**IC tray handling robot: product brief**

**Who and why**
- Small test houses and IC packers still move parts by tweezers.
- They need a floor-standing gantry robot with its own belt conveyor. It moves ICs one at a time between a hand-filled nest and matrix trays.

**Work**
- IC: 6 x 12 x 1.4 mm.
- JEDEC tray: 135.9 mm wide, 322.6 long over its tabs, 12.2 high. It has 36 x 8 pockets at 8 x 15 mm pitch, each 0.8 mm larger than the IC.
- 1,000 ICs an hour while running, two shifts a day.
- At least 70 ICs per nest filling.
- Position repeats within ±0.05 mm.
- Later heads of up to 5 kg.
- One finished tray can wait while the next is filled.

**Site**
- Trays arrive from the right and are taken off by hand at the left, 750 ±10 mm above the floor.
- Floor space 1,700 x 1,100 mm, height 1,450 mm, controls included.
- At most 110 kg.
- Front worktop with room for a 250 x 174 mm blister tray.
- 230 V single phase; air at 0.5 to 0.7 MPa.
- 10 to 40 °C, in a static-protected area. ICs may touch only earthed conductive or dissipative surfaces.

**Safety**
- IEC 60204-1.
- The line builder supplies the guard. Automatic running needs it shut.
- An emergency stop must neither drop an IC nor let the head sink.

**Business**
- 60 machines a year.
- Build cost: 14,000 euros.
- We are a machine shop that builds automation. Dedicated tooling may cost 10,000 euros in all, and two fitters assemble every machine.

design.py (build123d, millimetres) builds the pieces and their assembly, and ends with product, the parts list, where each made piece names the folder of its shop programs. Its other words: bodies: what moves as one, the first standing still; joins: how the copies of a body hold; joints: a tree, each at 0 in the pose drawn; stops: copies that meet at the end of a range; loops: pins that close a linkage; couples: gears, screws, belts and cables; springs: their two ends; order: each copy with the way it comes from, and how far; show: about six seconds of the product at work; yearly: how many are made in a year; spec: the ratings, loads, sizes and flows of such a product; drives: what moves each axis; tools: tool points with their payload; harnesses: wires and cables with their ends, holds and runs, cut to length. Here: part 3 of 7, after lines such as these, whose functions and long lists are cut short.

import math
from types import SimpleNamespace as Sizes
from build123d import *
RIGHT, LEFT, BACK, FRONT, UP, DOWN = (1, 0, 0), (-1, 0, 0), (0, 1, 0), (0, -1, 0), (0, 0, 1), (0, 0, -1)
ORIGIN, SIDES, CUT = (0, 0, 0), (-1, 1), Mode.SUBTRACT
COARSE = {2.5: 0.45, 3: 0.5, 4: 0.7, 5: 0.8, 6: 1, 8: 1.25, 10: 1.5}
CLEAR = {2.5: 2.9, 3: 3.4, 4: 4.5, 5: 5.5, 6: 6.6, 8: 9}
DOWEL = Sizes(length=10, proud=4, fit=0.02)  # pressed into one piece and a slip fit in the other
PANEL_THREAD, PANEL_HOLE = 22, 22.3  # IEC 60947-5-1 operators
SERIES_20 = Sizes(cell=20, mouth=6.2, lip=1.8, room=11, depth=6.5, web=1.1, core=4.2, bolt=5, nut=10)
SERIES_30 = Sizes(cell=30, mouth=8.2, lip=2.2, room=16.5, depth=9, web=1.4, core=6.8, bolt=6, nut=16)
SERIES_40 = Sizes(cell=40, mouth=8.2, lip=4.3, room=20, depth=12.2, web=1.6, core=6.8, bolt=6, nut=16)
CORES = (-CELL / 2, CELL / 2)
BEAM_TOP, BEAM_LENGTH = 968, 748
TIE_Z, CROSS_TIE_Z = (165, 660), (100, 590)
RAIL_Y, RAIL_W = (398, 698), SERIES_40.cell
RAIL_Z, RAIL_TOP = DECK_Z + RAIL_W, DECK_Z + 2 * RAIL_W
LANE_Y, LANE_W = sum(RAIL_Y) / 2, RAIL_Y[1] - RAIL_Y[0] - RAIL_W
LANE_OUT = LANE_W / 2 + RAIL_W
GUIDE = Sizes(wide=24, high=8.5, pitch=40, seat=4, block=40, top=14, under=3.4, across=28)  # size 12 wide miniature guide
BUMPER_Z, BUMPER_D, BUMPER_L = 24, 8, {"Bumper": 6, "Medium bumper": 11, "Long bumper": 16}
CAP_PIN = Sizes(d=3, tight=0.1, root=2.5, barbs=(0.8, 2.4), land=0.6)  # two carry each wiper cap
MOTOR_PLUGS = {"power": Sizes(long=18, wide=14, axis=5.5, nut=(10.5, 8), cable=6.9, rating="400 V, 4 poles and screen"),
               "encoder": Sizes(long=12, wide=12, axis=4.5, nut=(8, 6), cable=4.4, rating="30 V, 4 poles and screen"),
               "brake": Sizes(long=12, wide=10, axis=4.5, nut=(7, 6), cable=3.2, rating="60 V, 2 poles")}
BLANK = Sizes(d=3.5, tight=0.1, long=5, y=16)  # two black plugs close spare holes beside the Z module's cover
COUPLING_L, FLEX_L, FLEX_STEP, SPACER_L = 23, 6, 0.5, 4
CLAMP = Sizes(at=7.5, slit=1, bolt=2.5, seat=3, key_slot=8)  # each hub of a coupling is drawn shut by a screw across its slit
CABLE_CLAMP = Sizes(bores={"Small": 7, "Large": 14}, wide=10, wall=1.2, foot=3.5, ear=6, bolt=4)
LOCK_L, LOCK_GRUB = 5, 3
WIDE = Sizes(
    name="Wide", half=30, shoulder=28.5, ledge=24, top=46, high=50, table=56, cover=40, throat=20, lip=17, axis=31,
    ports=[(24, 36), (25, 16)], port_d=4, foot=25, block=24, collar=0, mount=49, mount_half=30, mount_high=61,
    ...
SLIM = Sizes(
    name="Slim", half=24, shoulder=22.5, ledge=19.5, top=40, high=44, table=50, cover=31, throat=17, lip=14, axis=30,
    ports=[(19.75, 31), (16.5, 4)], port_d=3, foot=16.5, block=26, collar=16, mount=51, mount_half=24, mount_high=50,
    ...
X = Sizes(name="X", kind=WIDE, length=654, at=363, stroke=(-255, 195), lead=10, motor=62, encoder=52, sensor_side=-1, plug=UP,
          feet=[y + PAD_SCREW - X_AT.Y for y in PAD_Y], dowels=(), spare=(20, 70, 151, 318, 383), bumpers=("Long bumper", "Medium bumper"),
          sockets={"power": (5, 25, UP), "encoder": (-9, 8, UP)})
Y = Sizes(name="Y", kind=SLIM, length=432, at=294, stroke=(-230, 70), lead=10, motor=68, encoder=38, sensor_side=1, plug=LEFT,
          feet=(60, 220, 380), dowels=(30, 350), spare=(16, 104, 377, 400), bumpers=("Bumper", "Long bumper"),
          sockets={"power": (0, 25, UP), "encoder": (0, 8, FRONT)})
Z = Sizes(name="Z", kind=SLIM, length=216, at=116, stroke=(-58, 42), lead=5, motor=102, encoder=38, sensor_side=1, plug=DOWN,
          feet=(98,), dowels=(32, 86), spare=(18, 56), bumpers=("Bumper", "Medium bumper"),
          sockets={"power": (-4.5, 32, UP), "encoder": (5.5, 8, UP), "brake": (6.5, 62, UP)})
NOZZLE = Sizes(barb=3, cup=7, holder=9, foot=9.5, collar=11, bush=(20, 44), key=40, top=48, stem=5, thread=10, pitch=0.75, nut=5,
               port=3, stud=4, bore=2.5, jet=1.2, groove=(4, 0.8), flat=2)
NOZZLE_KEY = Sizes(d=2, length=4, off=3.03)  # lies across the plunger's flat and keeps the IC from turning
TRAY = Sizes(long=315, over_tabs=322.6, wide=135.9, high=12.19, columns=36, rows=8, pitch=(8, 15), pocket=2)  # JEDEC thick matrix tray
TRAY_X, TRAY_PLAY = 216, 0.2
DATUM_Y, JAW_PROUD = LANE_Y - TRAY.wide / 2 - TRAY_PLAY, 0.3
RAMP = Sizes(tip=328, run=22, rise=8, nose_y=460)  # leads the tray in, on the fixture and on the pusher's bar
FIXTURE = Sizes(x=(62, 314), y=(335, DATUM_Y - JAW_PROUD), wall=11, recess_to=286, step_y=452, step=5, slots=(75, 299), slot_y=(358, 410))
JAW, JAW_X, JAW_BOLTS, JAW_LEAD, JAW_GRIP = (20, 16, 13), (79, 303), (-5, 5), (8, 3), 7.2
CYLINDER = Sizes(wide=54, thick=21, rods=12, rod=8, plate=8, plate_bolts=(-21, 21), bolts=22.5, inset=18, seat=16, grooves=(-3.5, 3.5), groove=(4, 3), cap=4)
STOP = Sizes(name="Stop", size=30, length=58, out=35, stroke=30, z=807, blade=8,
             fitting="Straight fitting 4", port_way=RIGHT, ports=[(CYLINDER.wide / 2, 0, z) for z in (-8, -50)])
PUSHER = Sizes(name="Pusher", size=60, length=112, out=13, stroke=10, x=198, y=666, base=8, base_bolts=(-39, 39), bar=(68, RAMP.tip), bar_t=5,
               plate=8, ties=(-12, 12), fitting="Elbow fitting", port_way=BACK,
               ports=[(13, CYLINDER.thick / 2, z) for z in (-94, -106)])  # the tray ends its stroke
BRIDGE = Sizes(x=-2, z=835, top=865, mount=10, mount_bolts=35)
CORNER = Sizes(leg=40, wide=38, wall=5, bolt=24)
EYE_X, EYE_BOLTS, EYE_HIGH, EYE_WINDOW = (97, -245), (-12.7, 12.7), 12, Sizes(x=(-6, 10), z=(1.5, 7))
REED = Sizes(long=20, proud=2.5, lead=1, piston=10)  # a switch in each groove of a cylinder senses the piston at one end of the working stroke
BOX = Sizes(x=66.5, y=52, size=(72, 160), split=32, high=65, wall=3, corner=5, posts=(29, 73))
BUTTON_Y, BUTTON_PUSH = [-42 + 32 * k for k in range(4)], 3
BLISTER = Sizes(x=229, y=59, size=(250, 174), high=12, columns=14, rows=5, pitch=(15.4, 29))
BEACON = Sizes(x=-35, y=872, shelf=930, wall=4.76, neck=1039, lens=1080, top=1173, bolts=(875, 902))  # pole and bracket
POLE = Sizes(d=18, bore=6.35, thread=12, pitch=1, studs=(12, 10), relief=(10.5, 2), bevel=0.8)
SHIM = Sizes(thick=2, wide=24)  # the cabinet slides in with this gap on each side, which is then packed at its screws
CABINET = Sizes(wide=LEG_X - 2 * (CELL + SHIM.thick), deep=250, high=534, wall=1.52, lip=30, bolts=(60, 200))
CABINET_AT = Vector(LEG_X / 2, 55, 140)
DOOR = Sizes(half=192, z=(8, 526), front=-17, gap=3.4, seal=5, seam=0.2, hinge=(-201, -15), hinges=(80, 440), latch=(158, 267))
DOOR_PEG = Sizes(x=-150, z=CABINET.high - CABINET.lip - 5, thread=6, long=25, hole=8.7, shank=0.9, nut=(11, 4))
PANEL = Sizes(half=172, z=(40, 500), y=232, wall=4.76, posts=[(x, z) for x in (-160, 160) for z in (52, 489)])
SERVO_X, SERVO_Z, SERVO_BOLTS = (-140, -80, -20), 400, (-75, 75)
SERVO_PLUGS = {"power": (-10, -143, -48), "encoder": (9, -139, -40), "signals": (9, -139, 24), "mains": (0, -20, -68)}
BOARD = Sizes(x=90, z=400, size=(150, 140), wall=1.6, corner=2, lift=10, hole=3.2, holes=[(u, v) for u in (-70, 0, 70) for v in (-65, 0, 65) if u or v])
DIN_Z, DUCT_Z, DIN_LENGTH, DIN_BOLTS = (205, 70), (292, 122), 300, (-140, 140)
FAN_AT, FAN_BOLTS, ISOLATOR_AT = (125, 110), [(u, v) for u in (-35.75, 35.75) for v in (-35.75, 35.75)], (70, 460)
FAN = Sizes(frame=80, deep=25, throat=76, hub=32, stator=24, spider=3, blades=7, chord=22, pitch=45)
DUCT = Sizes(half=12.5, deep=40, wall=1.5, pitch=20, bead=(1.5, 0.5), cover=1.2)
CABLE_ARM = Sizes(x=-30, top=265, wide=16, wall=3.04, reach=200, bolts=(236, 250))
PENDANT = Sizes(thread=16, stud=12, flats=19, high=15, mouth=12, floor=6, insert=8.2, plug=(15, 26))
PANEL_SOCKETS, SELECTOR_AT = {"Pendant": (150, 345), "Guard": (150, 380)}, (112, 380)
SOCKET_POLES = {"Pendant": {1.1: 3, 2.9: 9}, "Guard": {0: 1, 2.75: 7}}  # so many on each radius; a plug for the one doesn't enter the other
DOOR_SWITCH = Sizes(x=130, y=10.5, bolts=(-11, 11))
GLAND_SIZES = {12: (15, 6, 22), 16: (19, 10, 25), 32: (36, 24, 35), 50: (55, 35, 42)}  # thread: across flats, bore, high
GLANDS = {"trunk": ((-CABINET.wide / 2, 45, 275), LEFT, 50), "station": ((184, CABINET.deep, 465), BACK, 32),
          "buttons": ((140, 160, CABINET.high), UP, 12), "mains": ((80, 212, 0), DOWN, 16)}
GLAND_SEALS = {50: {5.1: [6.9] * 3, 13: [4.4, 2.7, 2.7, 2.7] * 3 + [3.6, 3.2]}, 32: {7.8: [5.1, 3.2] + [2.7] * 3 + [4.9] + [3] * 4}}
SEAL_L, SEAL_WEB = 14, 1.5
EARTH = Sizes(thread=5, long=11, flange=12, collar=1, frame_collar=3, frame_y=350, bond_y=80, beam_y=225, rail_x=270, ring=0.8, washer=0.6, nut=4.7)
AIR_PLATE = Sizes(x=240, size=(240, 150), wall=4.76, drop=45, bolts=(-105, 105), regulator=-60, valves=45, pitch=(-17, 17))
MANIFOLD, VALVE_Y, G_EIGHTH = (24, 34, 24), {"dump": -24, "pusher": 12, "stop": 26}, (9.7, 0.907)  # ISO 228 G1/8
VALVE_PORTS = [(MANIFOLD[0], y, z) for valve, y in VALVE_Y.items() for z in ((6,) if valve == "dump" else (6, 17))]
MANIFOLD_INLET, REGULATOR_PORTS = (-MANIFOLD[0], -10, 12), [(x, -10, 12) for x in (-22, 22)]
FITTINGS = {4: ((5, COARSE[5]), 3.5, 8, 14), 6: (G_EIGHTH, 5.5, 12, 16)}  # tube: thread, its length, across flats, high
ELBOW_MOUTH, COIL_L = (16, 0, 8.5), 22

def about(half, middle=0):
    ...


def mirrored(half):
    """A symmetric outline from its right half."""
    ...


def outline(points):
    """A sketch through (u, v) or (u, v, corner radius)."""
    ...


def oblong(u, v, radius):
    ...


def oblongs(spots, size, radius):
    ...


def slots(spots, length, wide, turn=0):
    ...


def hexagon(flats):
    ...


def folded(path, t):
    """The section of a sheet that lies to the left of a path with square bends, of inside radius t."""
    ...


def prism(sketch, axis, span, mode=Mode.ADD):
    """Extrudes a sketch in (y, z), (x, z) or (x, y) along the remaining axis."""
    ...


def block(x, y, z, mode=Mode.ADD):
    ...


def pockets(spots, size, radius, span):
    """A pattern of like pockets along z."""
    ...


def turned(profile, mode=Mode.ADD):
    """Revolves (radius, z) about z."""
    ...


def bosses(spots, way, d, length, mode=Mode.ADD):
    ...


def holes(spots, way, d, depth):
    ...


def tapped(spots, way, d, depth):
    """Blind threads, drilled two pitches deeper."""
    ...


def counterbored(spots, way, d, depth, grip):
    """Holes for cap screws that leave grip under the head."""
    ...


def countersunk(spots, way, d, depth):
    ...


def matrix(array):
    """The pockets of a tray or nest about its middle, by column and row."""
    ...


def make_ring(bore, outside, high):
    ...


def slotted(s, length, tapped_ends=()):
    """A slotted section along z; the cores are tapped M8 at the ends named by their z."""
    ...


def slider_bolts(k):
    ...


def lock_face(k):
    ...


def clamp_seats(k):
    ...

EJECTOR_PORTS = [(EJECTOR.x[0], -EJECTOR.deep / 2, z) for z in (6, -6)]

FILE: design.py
def make_tray_sensor():
    with BuildPart() as sensor:
        prism(oblong(about(17), (0, EYE_HIGH), 1.5), "y", about(6))
        block(EYE_WINDOW.x, (-6, -5.5), EYE_WINDOW.z, CUT)
        bosses([(-17, 0, EYE_HIGH / 2)], LEFT, 6, 5)
        holes([(u, 0, 0) for u in EYE_BOLTS], UP, 3.2, EYE_HIGH)
    return sensor.part


def make_tray_sensor_window():
    with BuildPart() as window:
        block(EYE_WINDOW.x, (-6.3, -5.5), EYE_WINDOW.z)
    return window.part


EYE_PLATE_T, EYE_OFF = 4.76, 13


def make_sensor_plate():
    with BuildPart() as plate:
        prism(oblong(about(18), (-EYE_OFF - 6, 10), 2), "z", (0, EYE_PLATE_T))
        holes([(side * 9, 0, 0) for side in SIDES], UP, CLEAR[6], EYE_PLATE_T)
        holes([(u, -EYE_OFF, 0) for u in EYE_BOLTS], UP, 3, EYE_PLATE_T)
    return plate.part


def cylinder_bolts(c):
    return [(side * CYLINDER.bolts, -z) for side in SIDES for z in (CYLINDER.inset, c.length - CYLINDER.inset)]


def make_cylinder_body(c):
    """A twin-rod cylinder of 16 bore behind z = 0; it lies on its -y face."""
    k = CYLINDER
    with BuildPart() as body:
        prism(oblong(about(k.wide / 2), about(k.thick / 2), 1.5), "z", (-c.length, 0))
        for x in k.grooves:
            block(about(k.groove[0] / 2, x), (k.thick / 2 - k.groove[1], k.thick / 2), (-c.length, 0), CUT)
        block((-k.wide / 2, 1.5 - k.wide / 2), about(2), (-c.length, 0), CUT)
        holes([(side * k.rods, 0, 0) for side in SIDES], DOWN, k.rod + 0.1, c.length - k.cap)
        holes([(side * k.rods, 0, -c.length) for side in SIDES], UP, 14, 1.5)
        counterbored([(x, k.thick / 2, z) for x, z in cylinder_bolts(c)], FRONT, 4, k.thick, k.seat)
        holes(c.ports, -Vector(c.port_way), 5, 5)
    return body.part


def make_cylinder_rods(c):
    k = CYLINDER
    with BuildPart() as rods:
        prism(oblong(about(k.wide / 2 - 0.5), about(k.thick / 2 - 0.5), 1.5), "z", (c.out, c.out + k.plate))
        bosses([(side * k.rods, 0, c.out) for side in SIDES], DOWN, k.rod, c.out + c.length - k.cap - c.stroke)
        holes([(x, 0, c.out) for x in k.plate_bolts], UP, 4, k.plate)
    return rods.part


def make_reed_switch():
    """Its origin is on the cylinder's face; the screw that clamps it in the groove is left off"""
    wide, deep = CYLINDER.groove
    with BuildPart() as switch:
        block(about(wide / 2), (-deep, REED.proud), about(REED.long / 2))
    return switch.part


STOP_X = BRIDGE.x + SERIES_20.cell / 2 + BRIDGE.mount + CYLINDER.thick / 2
BRIDGE_SLOTS = about(SERIES_20.cell / 2)


def make_stop_blade():
    with BuildPart() as blade:
        prism(oblong((-11.5, TRAY_X - TRAY.over_tabs / 2 - STOP_X), about(35), 2), "z", (-STOP.blade, 0))
        countersunk([(0, y, -STOP.blade) for y in CYLINDER.plate_bolts], UP, 4, STOP.blade)
    return blade.part


def make_stop_mount():
    """Its origin is on the bridge's side, at the height of its middle."""
    with BuildPart() as mount:
        prism(oblong(about(BRIDGE.mount_bolts + 8), about(22), 2), "x", (0, BRIDGE.mount))
        holes([(0, side * BRIDGE.mount_bolts, z) for side in SIDES for z in BRIDGE_SLOTS], RIGHT, CLEAR[5], BRIDGE.mount)
        holes([(0, y, STOP.z - z - BRIDGE.z) for y, z in cylinder_bolts(STOP)], RIGHT, 4, BRIDGE.mount)
    return mount.part


def make_bridge_bar():
    with BuildPart() as bar:
        slotted(SERIES_20, 2 * LANE_OUT)
    return bar.part


def make_bridge_post():
    with BuildPart() as post:
        slotted(SERIES_20, BRIDGE.top - RAIL_TOP)
        holes([(v, -SERIES_20.cell / 2, BRIDGE.z + v - RAIL_TOP) for v in BRIDGE_SLOTS], BACK, CLEAR[5], SERIES_20.cell)
    return post.part


def make_corner_bracket():
    c = CORNER
    with BuildPart() as bracket:
        prism(outline([(0, 0), (c.leg, 0), (c.leg, c.wall), (c.wall, c.leg), (0, c.leg)]), "y", about(c.wide / 2))
        block((c.wall, c.leg), about(c.wide / 2 - 3), (c.wall, c.leg), CUT)
        holes([(c.bolt, 0, 0)], UP, CLEAR[6], c.wall)
        holes([(0, y, c.bolt) for y in BRIDGE_SLOTS], RIGHT, CLEAR[5], c.wall)
    return bracket.part


PUSHER_FACE = PUSHER.y - PUSHER.out - CYLINDER.plate
PUSHER_Z = RAIL_TOP + PUSHER.base + CYLINDER.thick / 2
PUSHER_BAR_TOP = RAIL_TOP + FIXTURE.step
PUSHER_REACH = PUSHER_FACE - LANE_Y - TRAY.wide / 2 - TRAY_PLAY


def make_pusher_base():
    """Its origin is under the cylinder's front face."""
    slot = RAIL_Y[1] - PUSHER.y
    ear, body = PUSHER.base_bolts[1] + 9, CYLINDER.wide / 2 + 2
    with BuildPart() as base:
        prism(outline(mirrored([(ear, slot - 20, 2), (ear, slot + 14, 2), (body, slot + 14, 4), (body, PUSHER.length, 2)])), "z", (0, PUSHER.base))
        holes([(x, slot, 0) for x in PUSHER.base_bolts], UP, CLEAR[6], PUSHER.base)
        holes([(x, -z, 0) for x, z in cylinder_bolts(PUSHER)], UP, 4, PUSHER.base)
    return base.part


def make_pusher_plate():
    under = PUSHER_BAR_TOP - PUSHER_Z
    with BuildPart() as plate:
        block(about(CYLINDER.wide / 2 + 1), (-PUSHER.plate, 0), (under, CYLINDER.thick / 2))
        counterbored([(x, -PUSHER.plate, 0) for x in CYLINDER.plate_bolts], BACK, 4, PUSHER.plate, 5)
        tapped([(x, -PUSHER.plate / 2, under) for x in PUSHER.ties], UP, 3, 8)
    return plate.part


def make_pusher_bar():
    """Its origin is on its top, under the face of the cylinder's plate."""
    (end, tip), edge = [x - PUSHER.x for x in PUSHER.bar], JAW_PROUD - PUSHER_REACH
    with BuildPart() as bar:
        prism(outline([(end, edge, 3), (tip - RAMP.run, edge), (tip, edge + RAMP.rise, 2), (tip, 1, 3), (end, 1, 3)]), "z", (-PUSHER.bar_t, 0))
        countersunk([(x, -PUSHER.plate / 2, -PUSHER.bar_t) for x in PUSHER.ties], UP, 3, PUSHER.bar_t)
        holes([(jaw + u - PUSHER.x, JAW[1] / 2 - PUSHER_REACH, 0) for jaw in JAW_X for u in JAW_BOLTS], DOWN, 3, PUSHER.bar_t)
    return bar.part


# ---------------------------------------------------------------- Operator's side
BOX_POSTS = [(u * BOX.posts[0], v * BOX.posts[1]) for u in SIDES for v in SIDES]


def make_button_box_base():
    with BuildPart() as base:
        prism(oblongs([(0, 0)], BOX.size, BOX.corner), "z", (0, BOX.split))
        prism(oblongs([(0, 0)], [s - 2 * BOX.wall for s in BOX.size], 2), "z", (BOX.wall, BOX.split), CUT)
        bosses([(x, y, 0) for x, y in BOX_POSTS], UP, 10, BOX.split)
        counterbored([(x, y, 0) for x, y in BOX_POSTS], UP, 3, BOX.split, 6)
        holes([(0, BOX.size[1] / 2, BOX.split / 2 + 1)], FRONT, 12, BOX.wall)
    return base.part


def make_button_box_lid():
    high = BOX.high - BOX.split
    with BuildPart() as lid:
        prism(oblongs([(0, 0)], BOX.size, BOX.corner), "z", (0, high))
        fillet(lid.faces().sort_by(Axis.Z)[-1].edges(), 2)
        prism(oblongs([(0, 0)], [s - 2 * BOX.wall for s in BOX.size], 2), "z", (0, high - BOX.wall), CUT)
        bosses([(x, y, 0) for x, y in BOX_POSTS], UP, 10, high - BOX.wall)
        holes([(x, y, 0) for x, y in BOX_POSTS], UP, 3, 8)
        holes([(0, y, high) for y in BUTTON_Y], DOWN, PANEL_HOLE, BOX.wall)
    return lid.part


def make_button_body():
    with BuildPart() as body:
        turned([(0, -38), (9.5, -38), (9.5, -16), (PANEL_THREAD / 2, -16), (PANEL_THREAD / 2, 0), (14, 0), (14, 10, 2.5), (11, 10), (11, 2), (0, 2)])
    return body.part


def make_button_cap():
    with BuildPart() as cap:
        turned([(0, 2 + BUTTON_PUSH), (10.9, 2 + BUTTON_PUSH), (10.9, 11, 1), (0, 11)])
    return cap.part


def make_stop_button_body():
    with BuildPart() as body:
        turned([(0, -42), (9.5, -42), (9.5, -16), (PANEL_THREAD / 2, -16), (PANEL_THREAD / 2, 0), (14, 0), (14, 9, 1), (8, 9), (8, 0), (0, 0)])
    return body.part


def make_mushroom():
    with BuildPart() as head:
        turned([(0, BUTTON_PUSH), (7.9, BUTTON_PUSH), (7.9, 9 + BUTTON_PUSH), (15, 9 + BUTTON_PUSH), (15, 19), (17.5, 20), (17.5, 27, 3), (0, 29)])
    return head.part


def make_gland(d):
    flats, bore, high = GLAND_SIZES[d]
    with BuildPart() as gland:
        turned([(bore / 2, -8), (d / 2, -8), (d / 2, high - 6), (flats / 2, high - 6), (d / 2, high), (bore / 2, high)])
        for span in ((0, 3.5), (5.5, high - 6)):
            prism(hexagon(flats), "z", span)
        holes([ORIGIN], UP, bore, high)
    return gland.part


def make_gland_seal(d):
    _, bore, high = GLAND_SIZES[d]
    with BuildPart() as seal:
        bosses([(0, 0, high)], DOWN, bore, SEAL_L)
        for radius, cables in GLAND_SEALS[d].items():
            shares = [cable + SEAL_WEB for cable in cables]
            for n, cable in enumerate(cables):
                holes([Vector(radius, 0, high).rotate(Axis.Z, 360 * (sum(shares[:n]) + shares[n] / 2) / sum(shares))], DOWN, cable, SEAL_L)
    return seal.part


def make_blister_tray():
    b = BLISTER
    with BuildPart() as tray:
        prism(oblongs([(0, 0)], b.size, 6), "z", (0, b.high))
        chamfer(tray.faces().sort_by(Axis.Z)[-1].edges(), 2)
        prism(oblongs([(0, 0)], [s - 6 for s in b.size], 3), "z", (0, 4), CUT)
        prism(oblongs([(0, 0)], [s - 14 for s in b.size], 5) - oblongs([(0, 0)], [s - 22 for s in b.size], 3), "z", (b.high - 4, b.high), CUT)
        prism(oblongs([(side * b.size[0] / 2, 0) for side in SIDES], (7, 80), 3), "z", (5, b.high), CUT)
        prism(oblongs([(x, 0) for (_, row), (x, _) in matrix(b).items() if row == 0], (4, b.rows * b.pitch[1]), 1.5), "z", (b.high - 3, b.high), CUT)
        pockets(matrix(b).values(), (11, 18), 4, (b.high - 7, b.high))
    return tray.part


def make_tweezers():
    with BuildPart() as tweezers:
        prism(outline([(-1.2, 0), (1.2, 0), (1.2, 22), (8.5, 120), (9.6, 168), (9.1, 168), (7.3, 120), (0, 24),
                       (-7.3, 120), (-9.1, 168), (-9.6, 168), (-8.5, 120), (-1.2, 22)]), "z", (0, 7))
        prism(outline([(110, 7), (168, 1), (168, 7)]), "x", about(10), CUT)
    return tweezers.part


def make_beacon_bracket():
    """Holds the beacon behind the arm's travel; its origin is on the rear post's left slot, at the height of the shelf."""
    b, out, aside = BEACON, BEACON.y - BEAM_LENGTH, BEACON.x - CORES[0]
    with BuildPart() as bracket:
        prism(folded([(out + 18, 0), (0, 0), (0, b.bolts[0] - b.shelf - 12)], b.wall), "x", (aside - 15, 12))
        holes([(0, 0, z - b.shelf) for z in b.bolts], BACK, CLEAR[6], b.wall)
        holes([(aside, out, 0)], DOWN, 12.5, b.wall)
    return bracket.part


def make_beacon_pole():
    """Hollow for the lead, with a threaded stud at each end."""
    p, high = POLE, BEACON.neck - BEACON.shelf
    with BuildPart() as pole:
        bosses([ORIGIN], UP, p.d, high)
        for shoulder, way, length in zip((0, high), SIDES, p.studs):
            stud = [(0, 0), (p.relief[0] / 2, 0), (p.relief[0] / 2, p.relief[1]), (p.thread / 2, p.relief[1]), (p.thread / 2, length - p.bevel),
                    (p.thread / 2 - p.bevel, length), (0, length)]
            turned([(r, shoulder + way * z) for r, z in stud])
        holes([(0, 0, -p.studs[0])], UP, p.bore, high + sum(p.studs))
    return pole.part


def make_beacon_base():
    high = BEACON.lens - BEACON.neck
    with BuildPart() as base:
        turned([(6, 0), (10, 0), (13, 15), (20, 16), (23, 22), (23, high), (20, high), (20, high + 6), (0, high + 6), (0, 12), (6, 12)])
    return base.part


def make_beacon_lens():
    high = BEACON.top - BEACON.lens
    with BuildPart() as lens:
        turned([(20, 0), (24, 0), (24, 15), (22, 16), (19.5, high, 8), (0, high), (0, high - 2), (17.5, high - 2, 6), (20, 8)])
    return lens.part


# ---------------------------------------------------------------- Control cabinet; its origin is the middle of its front lower edge
def make_cabinet_shell():
    c, half = CABINET, CABINET.wide / 2
    with BuildPart() as shell:
        prism(folded([(half - c.lip, 0), (half, 0), (half, c.deep), (-half, c.deep), (-half, 0), (c.lip - half, 0)], c.wall), "z", (c.wall, c.high - c.wall))
        holes([(-half, y, z - CABINET_AT.Z) for y in c.bolts for z in TIE_Z], RIGHT, CLEAR[6], c.wide)
        for spot, way, d in (GLANDS["trunk"], GLANDS["station"]):
            holes([spot], -Vector(way), d + 0.5, c.wall)
        holes([(half, *spot) for spot in (ISOLATOR_AT, SELECTOR_AT)], LEFT, PANEL_HOLE, c.wall)
        holes([(half, *spot) for spot in PANEL_SOCKETS.values()], LEFT, PENDANT.thread + 0.5, c.wall)
        holes([(half, FAN_AT[0] + u, FAN_AT[1] + v) for u, v in FAN_BOLTS], LEFT, CLEAR[4], c.wall)
        for x, z in ((half, FAN_AT[1]), (-half, c.high - FAN_AT[1])):
            prism(oblongs([(FAN_AT[0], z + 8 * n) for n in range(-3, 4)], (60, 4), 1.5), "x", about(2 * c.wall, x), CUT)
    return shell.part


def cabinet_end(gland, switch_bolts=()):
    """Floor or roof, with the lip that frames the door."""
    c, half, (spot, way, d) = CABINET, CABINET.wide / 2, GLANDS[gland]
    with BuildPart() as end:
        prism(folded([(0, c.lip), (0, 0), (c.deep, 0)], c.wall), "x", about(half))
        for side in SIDES:
            block((side * (half - c.lip - 0.3), side * half), (0, 3 * c.wall), (0, c.lip), CUT)
        holes([(-way[2] * spot[0], spot[1], 0)], UP, d + 0.5, c.wall)
        if switch_bolts:
            holes([(x - DOOR_SWITCH.x, DOOR_SWITCH.y, 0) for x in switch_bolts], UP, CLEAR[4], c.wall)
    return end.part


def make_cabinet_floor():
    return cabinet_end("mains")


def make_cabinet_roof():
    return cabinet_end("buttons", DOOR_SWITCH.bolts)


def make_cabinet_door():
    d, t = DOOR, CABINET.wall
    rim = (d.front + 3 * t, -d.gap)
    with BuildPart() as door:
        prism(folded([(-d.half, -d.gap), (-d.half, d.front), (d.half, d.front), (d.half, -d.gap)], t), "z", (d.z[0] + 2.5 * t, d.z[1] - 2.5 * t))
        prism(folded([(-d.gap, d.z[1]), (d.front, d.z[1]), (d.front, d.z[0]), (-d.gap, d.z[0])], t), "x", about(d.half - 2.5 * t))
        for side, z in zip(SIDES, d.z):  # the flanges meet at the corners, which are welded shut; the beads are left off
            block((side * d.half, side * (d.half - t)), rim, d.z)
            block(about(d.half - t - d.seam), rim, (z, z - side * t))
        holes([(d.latch[0], d.front, d.latch[1])], BACK, PANEL_HOLE, t)
        holes([(DOOR_PEG.x, d.front, DOOR_PEG.z)], BACK, DOOR_PEG.hole, t)
    return door.part


def make_cabinet_shim():
    """A pack of slotted leaves, taken to suit the gap, that hangs on its screw; drawn as one"""
    with BuildPart() as shim:
        prism(oblongs([(0, 0)], (SHIM.wide, SHIM.wide), 2), "z", (0, SHIM.thick))
        prism(slots([(SHIM.wide / 2, 0)], SHIM.wide + CLEAR[6], CLEAR[6]), "z", (0, SHIM.thick), CUT)
    return shim.part


def make_clinch_nut():
    p = DOOR_PEG
    with BuildPart() as nut:
        bosses([ORIGIN], UP, *p.nut)
        bosses([ORIGIN], DOWN, p.hole, p.shank)
        holes([(0, 0, -p.shank)], UP, p.thread, p.shank + p.nut[1])
    return nut.part


def make_door_seal():
    d = DOOR
    with BuildPart() as seal:
        prism(oblong(about(d.half + 2), (d.z[0] - 2, d.z[1] + 2), 3) - oblong(about(d.half - 8), (d.z[0] + 8, d.z[1] - 8), 3), "y", (-DOOR.seal, 0))
    return seal.part


def make_hinge_pin_half():
    with BuildPart() as half:
        bosses([ORIGIN], DOWN, 10, 25)
        block(about(2), (0, -DOOR.hinge[1]), (-25, 0))
        bosses([ORIGIN], UP, 5.9, 18)
    return half.part


def make_hinge_socket_half():
    with BuildPart() as half:
        bosses([ORIGIN], UP, 10, 25)
        block((0, -DOOR.half - DOOR.hinge[0]), (0, 4), (0, 25))
        holes([ORIGIN], UP, 6, 20)
    return half.part


def make_latch_housing():
    with BuildPart() as housing:
        turned([(6, -15), (PANEL_THREAD / 2, -15), (PANEL_THREAD / 2, 0), (14, 0), (12.5, 4), (6, 4)])
    return housing.part


LATCH_REACH = CABINET.wall - DOOR.front


def make_latch_knob():
    with BuildPart() as knob:
        bosses([(0, 0, -LATCH_REACH)], UP, 11.9, LATCH_REACH + 4.1)
        prism(oblong(about(14), about(3), 2), "z", (4.1, 18))
        block(about(4), about(4), (-LATCH_REACH - 2.9, -LATCH_REACH))
        holes([(0, 0, -LATCH_REACH - 3)], UP, 5, 12)
    return knob.part


def make_latch_cam():
    with BuildPart() as cam:
        prism(oblong((-8, 23), about(8), 2), "z", (-LATCH_REACH - 3, -LATCH_REACH))
        block(about(4.02), about(4.02), (-LATCH_REACH - 3, 0), CUT)
        for side in SIDES:
            prism(outline([(side * 2, -LATCH_REACH), (side * 8, -LATCH_REACH), (side * 8, -LATCH_REACH - 1.8)]), "x", (12, 23), CUT)  # ramps draw the door in
    return cam.part


PANEL_POST, PANEL_POST_L = (6, 12), CABINET.deep - CABINET.wall - PANEL.y - PANEL.wall


def make_panel_post():
    return make_ring(*PANEL_POST, PANEL_POST_L)


def make_back_panel():
    p = PANEL
    with BuildPart() as panel:
        prism(oblong(about(p.half), p.z, 4), "y", (0, p.wall))
        holes([(x, 0, z) for x, z in p.posts], BACK, CLEAR[6], p.wall)
        holes([(x, 0, SERVO_Z + z) for x in SERVO_X for z in SERVO_BOLTS] + [(x, 0, z) for x in DIN_BOLTS for z in DIN_Z + DUCT_Z], BACK, 4, p.wall)
        holes([(BOARD.x + u, 0, BOARD.z + v) for u, v in BOARD.holes], BACK, 3, p.wall)
        holes([(CABLE_ARM.x, 0, z) for z in CABLE_ARM.bolts], BACK, 4, p.wall)
    return panel.part


def make_cable_arm():
    """Stands off the back panel and takes the weight of the robot's cables off the plugs; its origin is on the panel, level with its top."""
    a = CABLE_ARM
    with BuildPart() as arm:
        prism(folded([(0, a.bolts[0] - a.top - 8), (0, 0), (-a.reach, 0)], a.wall), "x", about(a.wide / 2))
        holes([(0, 0, z - a.top) for z in a.bolts], FRONT, CLEAR[4], a.wall)
    return arm.part


def make_servo_drive():
    with BuildPart() as drive:
        block(about(21), (-4, 0), about(81))
        block(about(21), (-135, 0), about(68))
        for z in (-48, -14, 20):
            block((-16, -4), (-143, -135), about(13, z))
        for plug in ("encoder", "signals"):
            block((4, 14), (-139, -135), about(18, SERVO_PLUGS[plug][2]))
        block(about(15), (-135, -134), (46, 60), CUT)
        holes([(0, 0, z) for z in SERVO_BOLTS], FRONT, CLEAR[4], 4)
    return drive.part


def make_controller_board():
    with BuildPart() as board:
        prism(oblongs([(0, 0)], BOARD.size, BOARD.corner), "z", (0, BOARD.wall))
        holes([(u, v, 0) for u, v in BOARD.holes], UP, BOARD.hole, BOARD.wall)
    return board.part

def make_board_spacer():
    with BuildPart() as spacer:
        prism(hexagon(5.5), "z", (0, BOARD.lift))
        bosses([ORIGIN], DOWN, 3, 5)
        holes([(0, 0, BOARD.lift)], DOWN, 3, 6)
    return spacer.part


def make_din_rail():
    """EN 60715 top hat, 35 x 7.5."""
    half = [(13.5, 0), (13.5, -6.5), (17.5, -6.5), (17.5, -7.5), (12.5, -7.5), (12.5, -1)]
    with BuildPart() as rail:
        prism(outline([(y, z) for z, y in mirrored(half)]), "x", about(DIN_LENGTH / 2))
        holes([(x, 0, 0) for x in DIN_BOLTS], FRONT, CLEAR[4], 1)
    return rail.part


def make_rail_device(wide, high, deep):
    """A unit that hooks on the top hat rail, with its terminals on two shoulders."""
    with BuildPart() as device:
        block(about(wide / 2), (-0.7 * deep, -4), about(high / 2))
        block(about(wide / 2), (-deep, -4), about(high / 4))
        block(about(wide / 2), (-7.5, -6.5), about(17.5), CUT)
        block(about(wide / 2), (-7.5, 0), about(15.5), CUT)
        poles = max(int(wide // 11), 1)
        holes([((n - (poles - 1) / 2) * wide / poles, -0.7 * deep, side * 0.38 * high) for n in range(poles) for side in SIDES], BACK, 4, 5)
    return device.part


def make_wire_duct():
    d, span = DUCT, about(DIN_LENGTH / 2)
    with BuildPart() as duct:
        block(span, (-d.deep, 0), about(d.half))
        block(span, (-d.deep, d.bead[0] - d.deep), about(d.half + d.bead[1]))
        block(span, (-d.deep, -d.wall), about(d.half - d.wall), CUT)
        prism(oblongs([(d.pitch * n, -28) for n in range(-7, 8)], (8, 36), 1), "z", about(2 * d.half), CUT)
        holes([(x, 0, 0) for x in DIN_BOLTS], FRONT, CLEAR[4], d.wall)
    return duct.part


def make_duct_cover():
    """Snaps over the beads on the duct's fingers; its origin is on their tips."""
    d, (bead, barb) = DUCT, DUCT.bead
    inner, outer = d.half + barb, d.half + barb + d.cover
    half = [(outer, -d.cover), (outer, 2 * bead), (inner, 2 * bead), (d.half, bead), (inner, bead), (inner, 0)]
    with BuildPart() as cover:
        prism(outline([(y, z) for z, y in mirrored(half)]), "x", about(DIN_LENGTH / 2))
    return cover.part


def make_panel_socket(use):
    """IEC 61076-2-101 M12 socket, A-coded."""
    p = PENDANT
    with BuildPart() as socket:
        bosses([ORIGIN], DOWN, p.thread, p.stud)
        prism(hexagon(p.flats), "z", (0, 4))
        bosses([ORIGIN], UP, 15, p.high)
        turned([(p.insert / 2, p.floor), (p.mouth / 2, p.floor), (p.mouth / 2, p.high), (p.insert / 2, p.high)], CUT)
        for radius, poles in SOCKET_POLES[use].items():
            with Locations((0, 0, p.high)), PolarLocations(radius, poles):
                Hole(0.5, 8)
    return socket.part


def make_bridging_plug():
    """Stands in for the pendant's stop button, but not for its enabling switch; its origin is the socket's mouth, and its pins are left off"""
    p = PENDANT
    with BuildPart() as plug:
        bosses([ORIGIN], UP, *p.plug)
        chamfer(plug.faces().sort_by(Axis.Z)[-1].edges(), 1.5)
        bosses([ORIGIN], DOWN, p.mouth, p.high - p.floor - 1)
        holes([ORIGIN], DOWN, p.insert + 0.2, p.high)
    return plug.part


def make_door_switch():
    """Hangs from the roof and senses the door past the lip."""
    with BuildPart() as switch:
        prism(oblong(about(18), (-48, 0), 2), "y", about(7))
        bosses([(0, -7, -39)], FRONT, 14, 16)
        holes([(x, 0, 0) for x in DOOR_SWITCH.bolts], DOWN, 4, 10)
    return switch.part


def make_fan():
    f = FAN
    with BuildPart() as fan:
        prism(oblong(about(f.frame / 2), about(f.frame / 2), 4), "z", (0, f.deep))
        holes([ORIGIN], UP, f.throat, f.deep)
        bosses([ORIGIN], UP, f.hub, f.spider)
        bosses([ORIGIN], UP, f.stator, f.deep - f.spider)
        block(about(f.frame / 2), about(2), (0, f.spider))
        block(about(2), about(f.frame / 2), (0, f.spider))
        holes([(u, v, 0) for u, v in FAN_BOLTS], UP, 4, f.deep)
    return fan.part


def make_fan_rotor():
    f = FAN
    with BuildPart() as rotor:
        with PolarLocations(f.throat / 4, f.blades), Locations((0, 0, (f.deep + f.spider) / 2)):
            Box(f.throat / 2 - 4, f.chord, 1, rotation=(f.pitch, 0, 0))
        bosses([(0, 0, f.spider + 0.1)], UP, f.hub, f.deep - f.spider - 1)
        holes([ORIGIN], UP, f.stator + 0.2, f.deep - f.spider + 0.1)
    return rotor.part


def make_vent_filter():
    """The mat lets air through, and is drawn solid"""
    with BuildPart() as frame:
        prism(oblongs([(0, 0)], (68, 60), 3), "z", (0, 6))
        prism(oblongs([(0, 9 * n) for n in range(-2, 3)], (60, 7), 1), "z", (4, 6), CUT)
    return frame.part


def make_earth_stud():
    with BuildPart() as stud:
        bosses([ORIGIN], UP, EARTH.flange, EARTH.collar)
        bosses([ORIGIN], UP, EARTH.thread, EARTH.collar + EARTH.long)
    return stud.part


def make_frame_stud():
    """Screws into a slot nut."""
    with BuildPart() as stud:
        bosses([ORIGIN], DOWN, SERIES_30.bolt, SERIES_30.depth - 1)
        prism(hexagon(13), "z", (0, EARTH.frame_collar))
        bosses([ORIGIN], UP, EARTH.thread, EARTH.frame_collar + EARTH.long)
    return stud.part


def make_toothed_washer():
    """DIN 6797 A 5.3, pressed flat."""
    with BuildPart() as washer:
        add(make_ring(5.3, 10, EARTH.washer))
        with PolarLocations(5, 10):
            Box(2.4, 1.2, 2 * EARTH.washer, mode=CUT)
    return washer.part


def make_isolator():
    with BuildPart() as body:
        turned([(0, -55), (10.5, -55), (10.5, -14), (PANEL_THREAD / 2, -14), (PANEL_THREAD / 2, 0), (0, 0)])
        prism(oblong(about(24), about(24), 4), "z", (0, 6))
        holes([(0, 0, 6)], DOWN, 8.1, 16)
    return body.part


def make_isolator_knob():
    with BuildPart() as knob:
        turned([(0, -9.9), (4, -9.9), (4, 6.1), (17, 6.1), (17, 11), (0, 11)])
        prism(oblong(about(20), about(4), 3), "z", (11, 26))
    return knob.part


def make_mode_key():
    """The selector's lock barrel with its key in it"""
    with BuildPart() as key:
        turned([(0, 2.1), (10.9, 2.1), (10.9, 11, 1), (0, 11)])
        prism(outline(mirrored([(4, 11), (4, 15), (10, 17, 2), (10, 32, 5)])), "y", about(1))
    return key.part


# ---------------------------------------------------------------- Air plate; z stands off the frame's back
def make_air_plate():
    a = AIR_PLATE
    with BuildPart() as plate:
        prism(oblongs([(0, 0)], a.size, 5), "z", (0, a.wall))
        holes([(u, a.drop + v, 0) for u in a.bolts for v in CORES], UP, CLEAR[6], a.wall)
        holes([(x + u, 0, 0) for x in (a.regulator, a.valves) for u in a.pitch], UP, 4, a.wall)
    return plate.part


def make_filter_regulator():
    with BuildPart() as unit:
        prism(oblong(about(22), about(18), 3), "z", (0, 42))
        bosses([(0, 18, 23)], BACK, 28, 38)
        bosses([(0, -18, 23)], FRONT, 34, 70)
        bosses([(0, -88, 23)], FRONT, 10, 12)
        bosses([(0, 0, 42)], UP, 26, 12)
        counterbored([(u, 0, 42) for u in AIR_PLATE.pitch], DOWN, 4, 42, 8)
        for port, side in zip(REGULATOR_PORTS, SIDES):
            holes([port], (-side, 0, 0), G_EIGHTH[0], 7)
    return unit.part


def make_valve_island():
    """A manifold with its valves on top, and two silencers below. Without current the dump valve and the cylinders' valves all vent,
    so that a stop starts no stroke; the ejector's port lies ahead of the dump valve, and the cup keeps its IC."""
    x, y, high = MANIFOLD
    with BuildPart() as island:
        block(about(x), about(y), (0, high))
        for valve, row in VALVE_Y.items():
            block((-x - COIL_L, x + COIL_L * (valve != "dump")), about(6, row), (high, high + 18))
        bosses([(0, -6, high)], UP, 14, 18)  # pressure switch
        bosses([(u, -y, high / 2) for u in about(x / 2)], FRONT, 12, 16)
        counterbored([(u, 0, high) for u in AIR_PLATE.pitch], DOWN, 4, high, 8)
        holes(VALVE_PORTS, LEFT, 5, 5)
        holes([MANIFOLD_INLET], RIGHT, G_EIGHTH[0], 7)
    return island.part


# ---------------------------------------------------------------- The list of pieces
PIECES = {}
SILVER, IVORY, BLACK = "#d4d6d8 anodised aluminium", "#dfdcc8 paint", "#232325 plastic"


def made(material, finish, *names, **words):
    for name in names:
        PIECES[name] = {"folder": name.lower().replace(" ", "_"), "material": material, "finish": finish, **words}


def bought(name, sold_as, material=None, finish=None, grams=None, **words):
    stated = {"material": material, "finish": finish, "grams": grams}
    PIECES[name] = {"bought": sold_as, **{word: value for word, value in stated.items() if value}, **words}


def threads(spots, way, d, length, male=False, pitch=None):
    return [{"male": male, "d": d, "pitch": pitch or COARSE[d], "from": list(spot), "to": list(Vector(spot) + Vector(way) * length)} for spot in spots]


made("aluminium 6063-T6", "#b4b6b6 anodised aluminium", "Beam", "Front post", "Rear post", "Front leg", "Rear leg", "Stand leg", "Lower tie", "Upper tie",
     "Cross tie", "Stand tie", "Stand head", "Brace", "Table bearer", "Bridge bar", "Bridge post")
made("aluminium 6063-T6", SILVER, "Conveyor rail", "X base", "Y base", "Z base", "Arm beam")
made("aluminium 6061-T6", SILVER, "Brace shoe", "Post angle", "Foot plate", "Roller tube", "Drive hub", "Idler hub", "Bearing flange", "Gearmotor flange",
     "Tension block", "Wide bearing block", "Saddle", "Arm gusset", "Z adapter", "X tow arm", "Y tow plate", "Tool plate", "Head stem", "Nozzle shelf",
     "Fixture plate", "Nest clamp", "Stop blade", "Stop mount", "Pusher base", "Pusher plate", "Pusher bar", "Sensor flag", "Infeed guide", "End stop")
made("aluminium 6061-T6", "nickel", "Nest")
made("aluminium 7075-T6", SILVER, "Wide carriage", "Slim carriage")
made("aluminium 6061-T6", IVORY, "Wide motor mount", "Slim motor mount", "Slim bearing block", "Wide end plate", "Slim end plate")
made("acetal (POM)", "#e6e3d2 plastic", "Wide wiper cap", "Slim wiper cap")
made("acetal (POM)", "white plastic", "Tray jaw", "Cover glide")  # the jaws are of its static-dissipative grade
made("felt", "grey felt", "Wide felt", "Slim felt")
made("stainless steel 304", "stainless steel", "X cover", "Y cover", "Z cover", "Slider bed", "X trough", "Y trough", "Sensor plate", "Beacon bracket", "Air plate",
     "Nip guard", "Cable arm")
made("stainless steel 303", "stainless steel", "Wide spacer", "Slim spacer", "Wide retainer", "Slim retainer", "Drive shaft", "Idler axle", "Idler spacer", "Module pad")
made("stainless steel 304", "stainless steel", "Nozzle spring")
made("brass C360", "brass", "Nozzle bush", threads=threads([ORIGIN], UP, NOZZLE.thread, NOZZLE.bush[1] - NOZZLE.bush[0], True, NOZZLE.pitch))
made("brass C360", "brass", "Cup holder", threads=threads([(0, 0, NOZZLE.holder)], UP, NOZZLE.port, NOZZLE.stud, True))
made("stainless steel 303", "stainless steel", "Nozzle plunger",
     threads=threads([(0, 0, NOZZLE.foot)], UP, NOZZLE.port, NOZZLE.stud + 1) + threads([(0, 0, NOZZLE.top)], DOWN, NOZZLE.port, NOZZLE.stud + 1))
made("aluminium 6061-T6", SILVER, "Beacon pole", threads=threads([ORIGIN], DOWN, POLE.thread, POLE.studs[0], True, POLE.pitch)
     + threads([(0, 0, BEACON.neck - BEACON.shelf)], UP, POLE.thread, POLE.studs[1], True, POLE.pitch))
made("steel DC01", IVORY, "Coupling hatch")
made("steel DC01", "#cbd0cc paint", "Cabinet shell", "Cabinet floor", "Cabinet roof", "Cabinet door")
made("mild steel S235", "#cbd0cc paint", "Panel post")
made("aluminium 5052-H32", "aluminium", "Back panel")
made("plywood", "birch", "Table board")
made("rubber NBR", "#3f8168 rubber", "Table mat")
made("PVC", "#1f9450 plastic", "Table edging")
made("foam", "black foam", "Door seal")
made("FR4", "green", "Controller board")

for series in (SERIES_20, SERIES_30, SERIES_40):
    bought(f"Slot nut {series.cell}", f"T-slot nut M{series.bolt}, {series.cell} series", "steel", "zinc steel", threads=threads([(0, 0, -0.5)], DOWN, series.bolt, series.depth - 1.5))
bought("Bonding nut", "serrated earthing T-slot nut M6, 40 series", "steel", "zinc steel", threads=PIECES["Slot nut 40"]["threads"])
bought("Washer M5", "ISO7089 M5")
bought("Washer M6", "ISO7089 M6")
bought("Foot nut", "ISO4035 M10")
bought("Take-up nut", "ISO4035 M6")
bought("Clinch nut", "CLINCH M6")
bought("Cabinet shim", "pack of slotted shims 24 x 24 for M6, in leaves of 0.2 and 0.5", "stainless steel", "stainless steel")
bought("Chain nut", "ISO10511 M4")
bought("Nozzle nut", "ISO4035 M10x0.75", finish="brass")
bought("Pole nut", "ISO4035 M12x1")
bought("Nozzle clip", "DIN6799 4")
bought("Nozzle key", f"ISO2338 {NOZZLE_KEY.d}x{NOZZLE_KEY.length}")
bought("Port gasket", "sealing washer M3, 5 x 0.5", "PA6", "white plastic")
bought("Barb fitting", "adjustable barb elbow M3 for tube 4 x 2.5", "brass", "brass", threads=threads([ORIGIN], DOWN, NOZZLE.port, NOZZLE.stud, True))
bought("Grease nipple", "drive-in grease nipple 4 x 4, funnel type DIN 3405, knurled", "brass", "brass")
bought("Cap pin", f"barbed dowel pin for plastics, {CAP_PIN.d} m6 x {DOWEL.length}", "stainless steel", "stainless steel")
bought("Levelling foot", "levelling foot M10 x 50", "steel", "zinc steel", 110, threads=threads([(0, 0, 21)], UP, 10, 49, True))
bought("Belt", "antistatic conveyor belt 250 x 2, open, with a flush plastic spiral lace and its pin", "rubber", "#35604a rubber")
for ring in ("inner", "outer"):
    bought(f"Roller bearing {ring}", "BEARING 6001")
    bought(f"Idler bearing {ring}", "BEARING 6003")
GEARMOTOR = "brushless hollow-shaft gear motor 24 V 25 W, 50 rpm, 3.5 N m, with built-in driver: soft start, 3 A limit, stall cut-out"
bought("Gearmotor case", GEARMOTOR, "aluminium", "#8e9294 paint", 2400)
bought("Gearmotor sleeve", GEARMOTOR, "steel", "steel")
for k, fixed, floating, rating in ((WIDE, 708, 688, 4), (SLIM, 706, 686, 2)):
    for ring in ("inner", "outer"):
        bought(f"{k.name} thrust bearing {ring}", "angular contact ball bearing {}, {} x {} x {}".format(fixed, *k.bearing), "steel", "steel")
        bought(f"{k.name} floating bearing {ring}", f"BEARING {floating}")
    bought(f"{k.name} lock nut", f"bearing lock nut M{k.journal}x{k.fine}, tapped for a set screw", "steel", "blackened steel",
           threads=threads([ORIGIN], UP, k.journal, LOCK_L, pitch=k.fine) + threads([(k.lock[0] / 2, 0, LOCK_L / 2)], LEFT, 3, (k.lock[0] - k.journal) / 2))
    bought(f"{k.name} coupling", f"backlash-free servo coupling {k.coupling} x {COUPLING_L} with clamp hubs, bores {k.shaft} and {k.stub}, {rating} N m", "aluminium", SILVER,
           threads=threads([(-CLAMP.slit / 2, y, z) for _, y, z in clamp_seats(k)], LEFT, CLAMP.bolt, 5))
    bought(f"Dowel {k.dowel}", f"ISO2338 {k.dowel}x{DOWEL.length}")
    bought(f"{k.name} clip", f"DIN6799 {k.clip}")
    bought(f"{k.name} guide block", f"linear guide ball block with wipers, size 12 wide, {k.slider} long", "steel", "steel",
           threads=threads([(x, y, GUIDE.top) for x, y in slider_bolts(k)], DOWN, 3, 4.5))
for axis, motor, grams in ((X, "200 W 0.64 N m, 60 frame", 800), (Y, "100 W 0.32 N m, 38 frame", 400), (Z, "100 W 0.32 N m, 38 frame, with 24 V brake", 620)):
    k = axis.kind
    screw_set = f"ball screw {k.screw} x {axis.lead}, C7, {axis.length} long, with flanged nut and machined ends"
    bought(f"{axis.name} ball screw", screw_set, "steel", "steel", threads=threads([(0, 0, lock_face(k) + 1)], DOWN, k.journal, LOCK_L + 1.5, True, k.fine))
    bought(f"{axis.name} ball nut", screw_set, "steel", "steel")
    bought(f"{axis.name} guide rail", f"linear guide rail, size 12 wide, {axis.length - 2} long", "steel", "steel")
    bought(f"{axis.name} motor case", f"AC servo motor 220 V {motor}, 3000 rpm, with encoder", "aluminium", "#2c2c2e paint", grams)
    bought(f"{axis.name} motor shaft", PIECES[f"{axis.name} motor case"]["bought"], "steel", "steel")
for use, plug in MOTOR_PLUGS.items():
    bought(f"Motor {use} plug", f"angled latching servo {use} plug with a cable grip, {plug.rating}", "PBT-GF30", BLACK)
for bumper, length in BUMPER_L.items():
    bought(bumper, f"push-in urethane bumper {BUMPER_D} x {length}, 90 Shore A", "rubber PU", "black rubber")
bought("Blanking plug", f"push-in rubber plug for a {BLANK.d} hole", "rubber NBR", "black rubber")
bought("Limit sensor", "slotted photo sensor 24 V PNP with lamp and socket", "PBT-GF30", BLACK, 3)
bought("Sensor lamp", "slotted photo sensor 24 V PNP with lamp and socket", "PC", "#e0182c plastic")
for part in ("link", "anchor", "tow end"):
    bought(f"Chain {part}", "energy chain 14 x 40, pitch 15", "PA6", "#38383a plastic")
bought("Suction cup", "conductive vacuum cup 5", "rubber NBR", "black rubber")
bought("Ejector", "vacuum ejector, 0.5 nozzle, with vacuum and blow-off solenoid valves, silencer and vacuum switch, 24 V",
       "aluminium", "#8d929c anodised aluminium", 55, threads=threads(EJECTOR_PORTS, RIGHT, 5, 4))
bought("Elbow fitting", "push-in elbow M5 for 4 mm tube", "brass", "nickel", 4, threads=threads([ORIGIN], DOWN, 5, 3.5, True))
for c in (STOP, PUSHER):
    sold_as = f"twin-rod air cylinder 16 x {c.size}"
    bought(f"{c.name} cylinder", sold_as, "aluminium", SILVER, threads=threads(c.ports, -Vector(c.port_way), 5, 5))
    bought(f"{c.name} rods", sold_as, "steel", "chrome", 75, threads=threads([(x, 0, c.out) for x in CYLINDER.plate_bolts], UP, 4, CYLINDER.plate))
bought("Reed switch", "cylinder reed switch 24 V for a 4 mm groove, with its clamp screw and lead", "PBT-GF30", BLACK)
bought("Corner bracket", "die-cast corner bracket 40 x 40", "aluminium", "#a8aaaa aluminium")
bought("Entry sensor", "diffuse photo sensor 24 V PNP, flat, with solder terminals", "zinc", "nickel", 15)
bought("Tray sensor", "photo sensor 24 V PNP with a narrow beam, background suppression and display", "ABS", "#6f9fc4 plastic", 10)
bought("Tray sensor window", "photo sensor 24 V PNP with a narrow beam, background suppression and display", "PC", "#c81840 plastic")
bought("IC tray", "JEDEC matrix tray 36 x 8, static-dissipative", "PPS-GF40", "#2b2b2a plastic", prop=True)
bought("IC", "integrated circuit 6 x 12", "epoxy", "#62666c plastic", prop=True)
bought("Blister tray", "conductive blister tray 14 x 5", "PS", "#29292b plastic", 150, prop=True)
bought("Tweezers", "tweezers", "stainless steel", "stainless steel", prop=True)
bought("Button box base", "push-button enclosure base, 4 holes", "ABS", BLACK, threads=threads([(0, BOX.size[1] / 2, BOX.split / 2 + 1)], FRONT, 12, BOX.wall, pitch=1.5))
bought("Button box lid", "push-button enclosure lid, 4 holes", "ABS", "#e39a14 plastic", threads=threads([(x, y, 0) for x, y in BOX_POSTS], UP, 3, 8))
NECK = threads([ORIGIN], DOWN, PANEL_THREAD, 14, True, 1)
BUTTONS = {"Start": "#1a9670", "Reset": "#c9a040", "Pause": "#8f2440"}
for button, colour in BUTTONS.items():
    bought(f"{button} button", f"push button switch 22 mm, 24 V, {button.lower()}", "stainless steel", "chrome", 30, threads=NECK)
    bought(f"{button} cap", PIECES[f"{button} button"]["bought"], "PC", f"{colour} plastic")
bought("Emergency stop", "emergency stop switch 22 mm, latching, 2 NC", "PA6", "#e39a14 plastic", 30, threads=NECK)
bought("Mushroom", PIECES["Emergency stop"]["bought"], "PC", "#c42a3c plastic")
bought("Panel nut", "panel nut M22x1", "brass", "nickel", threads=threads([ORIGIN], UP, PANEL_THREAD, 3, pitch=1))
bought("Box gland", "GLAND M12", finish=BLACK)
bought("Cabinet gland", "GLAND M16", finish=BLACK)
for gland, d in (("Station gland", 32), ("Trunk gland", 50)):
    sold_as = f"cable gland M{d} with a seal of {sum(map(len, GLAND_SEALS[d].values()))} holes"
    bought(gland, sold_as, "PA6", BLACK, threads=threads([ORIGIN], DOWN, d, 8, True, 1.5))
    bought(f"{gland} seal", sold_as, "TPE", "black rubber")
GLAND_PIECES = {12: ("Box gland", "Small gland nut"), 16: ("Cabinet gland", "Gland nut"), 32: ("Station gland", "Station gland nut"), 50: ("Trunk gland", "Trunk gland nut")}
for d, (_, nut) in GLAND_PIECES.items():
    bought(nut, f"gland lock nut M{d}", "PA6", BLACK, threads=threads([ORIGIN], UP, d, 5, pitch=1.5))
bought("Tie mount", "self-adhesive cable tie mount 12.5 x 12.5", "PA6", "white plastic")
for size, bore in CABLE_CLAMP.bores.items():
    bought(f"{size} cable clamp", f"P-clip {bore} for an M{CABLE_CLAMP.bolt} screw", "PA6", "white plastic")
bought("Slot clip", "push-in cable tie mount for an 8 mm slot", "PA6", BLACK)
bought("Earth stud", "weld stud M5 x 12", "mild steel S235", "copper", threads=threads([(0, 0, EARTH.collar)], UP, EARTH.thread, EARTH.long, True))
bought("Frame stud", "earth stud M5 with a serrated collar and an M6 foot, for slotted sections", "steel", "zinc steel",
       threads=threads([(0, 0, EARTH.frame_collar)], UP, EARTH.thread, EARTH.long, True) + threads([ORIGIN], DOWN, SERIES_30.bolt, SERIES_30.depth - 1, True))
for use, poles in SOCKET_POLES.items():
    bought(f"{use} socket", f"panel socket M12, {sum(poles.values())} poles, 24 V, with leads", "brass", "nickel", 18,
           threads=threads([ORIGIN], DOWN, PENDANT.thread, PENDANT.stud, True, 1.5)
           + threads([(0, 0, PENDANT.high)], DOWN, PENDANT.mouth, PENDANT.high - PENDANT.floor, pitch=1))
bought("Bridging plug", "bridging plug M12, 12 poles, 5 to 6 and 7 to 8", "PA6", "#e0c030 plastic",
       threads=threads([ORIGIN], DOWN, PENDANT.mouth, PENDANT.high - PENDANT.floor - 1, True, 1))
bought("Earth washer", "toothed lock washer DIN 6797 A 5.3", "spring steel", "zinc steel")
bought("Earth nut", "ISO4032 M5")
bought("Lead bush", "rubber cable sleeve 8 x 6 x 60", "rubber NBR", "black rubber")
bought("Vent filter", "dust filter mat in a self-adhesive frame 68 x 60", "ABS", "grey plastic", 10)
for tube, ((d, pitch), stud, _, _) in FITTINGS.items():
    bought(f"Straight fitting {tube}", f"push-in fitting {'M5' if d == 5 else 'G1/8'} for {tube} mm tube", "brass", "nickel", threads=threads([ORIGIN], DOWN, d, stud, True, pitch))
bought("Beacon base", "LED beacon 24 V 2 W", "ABS", "#d8d2c6 plastic", 50,
       threads=threads([ORIGIN], UP, 12, 12, pitch=1) + threads([(0, 0, BEACON.lens - BEACON.neck)], UP, 40, 6, True, 1.5))
bought("Beacon lens", "LED beacon 24 V 2 W", "PC", "#ffa030 plastic", threads=threads([ORIGIN], UP, 40, 8, pitch=1.5))
bought("Hinge pin half", "weld-on hinge 10 x 50", "mild steel S235", "#cbd0cc paint")
bought("Hinge socket half", "weld-on hinge 10 x 50", "mild steel S235", "#cbd0cc paint")
bought("Latch housing", "quarter-turn latch with wing knob", "zinc", "chrome", threads=NECK)
bought("Latch knob", "quarter-turn latch with wing knob", "zinc", "chrome", threads=threads([(0, 0, -LATCH_REACH - 2.9)], UP, 5, 11.9))
bought("Latch cam", "tongue for a quarter-turn latch, 8 square", "steel", "zinc steel")
bought("Isolator", "rotary isolator switch 230 V 16 A, 2 poles", "PA6", "#e8c020 plastic", 70, threads=NECK)
bought("Isolator knob", PIECES["Isolator"]["bought"], "PA6", "#c42a2a plastic")
bought("Mode selector", "key switch 22 mm, 24 V, automatic and teach, three positively opening changeover contacts", "PA6", "chrome", 60, threads=NECK)
bought("Mode key", PIECES["Mode selector"]["bought"], "zinc", "nickel")
bought("Door switch", "inductive door interlock switch 24 V, two channels", "PBT-GF30", "#e0c030 plastic", 40,
       threads=threads([(x, 0, 0) for x in DOOR_SWITCH.bolts], DOWN, 4, 10))
bought("Servo drive", "servo drive 230 V 200 W with safe torque off", "PC-ABS", "#4a4e52 plastic", 800)
bought("Board spacer", "hexagon spacer M3 x 10, male-female", "brass", "brass", threads=threads([ORIGIN], DOWN, 3, 5, True) + threads([(0, 0, BOARD.lift)], DOWN, 3, 6))
bought("DIN rail", "top hat rail EN 60715 35 x 7.5", "steel", "zinc steel")
bought("Wire duct", "slotted wiring duct 25 x 40", "PVC", "grey plastic")
bought("Duct cover", "snap-on cover for a wiring duct 25 wide", "PVC", "grey plastic")
bought("Fan", "axial fan 80 x 25 with brushless motor, 24 V 2 W", "PBT-GF30", BLACK, 60, threads=threads([(u, v, 0) for u, v in FAN_BOLTS], UP, 4, FAN.deep))
bought("Fan rotor", PIECES["Fan"]["bought"], "PBT-GF30", BLACK)
bought("Filter regulator", "air filter regulator G1/8 with gauge and shut-off, 0.05 to 0.7 MPa", "aluminium", "#c8cac8 paint", 220,
       threads=[thread for port, side in zip(REGULATOR_PORTS, SIDES) for thread in threads([port], (-side, 0, 0), G_EIGHTH[0], 7, pitch=G_EIGHTH[1])])
bought("Valve island", "valve island 24 V 1 W a coil: 3/2 soft-start dump valve, pressure switch, two 5/3 exhaust-centre solenoid valves with throttles",
       "aluminium", "#c8cac8 paint", 300, threads=threads(VALVE_PORTS, LEFT, 5, 5) + threads([MANIFOLD_INLET], RIGHT, G_EIGHTH[0], 7, pitch=G_EIGHTH[1]))
DEVICES = {  # sold as, (wide, high, deep), grams, rail, x
    "Breaker": ("residual-current circuit breaker 230 V C6, 30 mA type F, 2 poles", (36, 84, 72), 220, 0, -120),
    "Mains filter": ("mains filter 230 V 6 A", (40, 84, 70), 250, 0, -80),
    "Contactor": ("contactor 9 A, coil 24 V, with a mirror contact", (45, 78, 90), 350, 0, 40),
    "Safety relay": ("safety relay 24 V, two channels, three contacts", (22.5, 100, 114), 200, 0, 80),
    "Power supply": ("power supply 230 V to 24 V 150 W", (40, 116, 114), 600, 0, 120),
    "Mains terminals": ("terminal strip, 2 ways and 8 earth ways", (55, 50, 44), 100, 1, 80),
}
for device, (sold_as, _, grams, _, _) in DEVICES.items():
    bought(device, f"{sold_as}, with DIN rail clip", "PA6", "#e0c030 plastic" if device == "Safety relay" else "#c8cac8 plastic", grams)


# ---------------------------------------------------------------- Where each copy lies, and the order of assembly
PLACES, BODIES = {}, {"frame": []}
JOINS, JOINTS, STOPS, LOOPS, COUPLES, DRIVES = [], [], [], [], [], []
SCREWS = {"Cap": "ISO4762", "Button": "ISO7380", "Flat": "ISO10642", "Set": "ISO4026", "Hex": "ISO4017"}
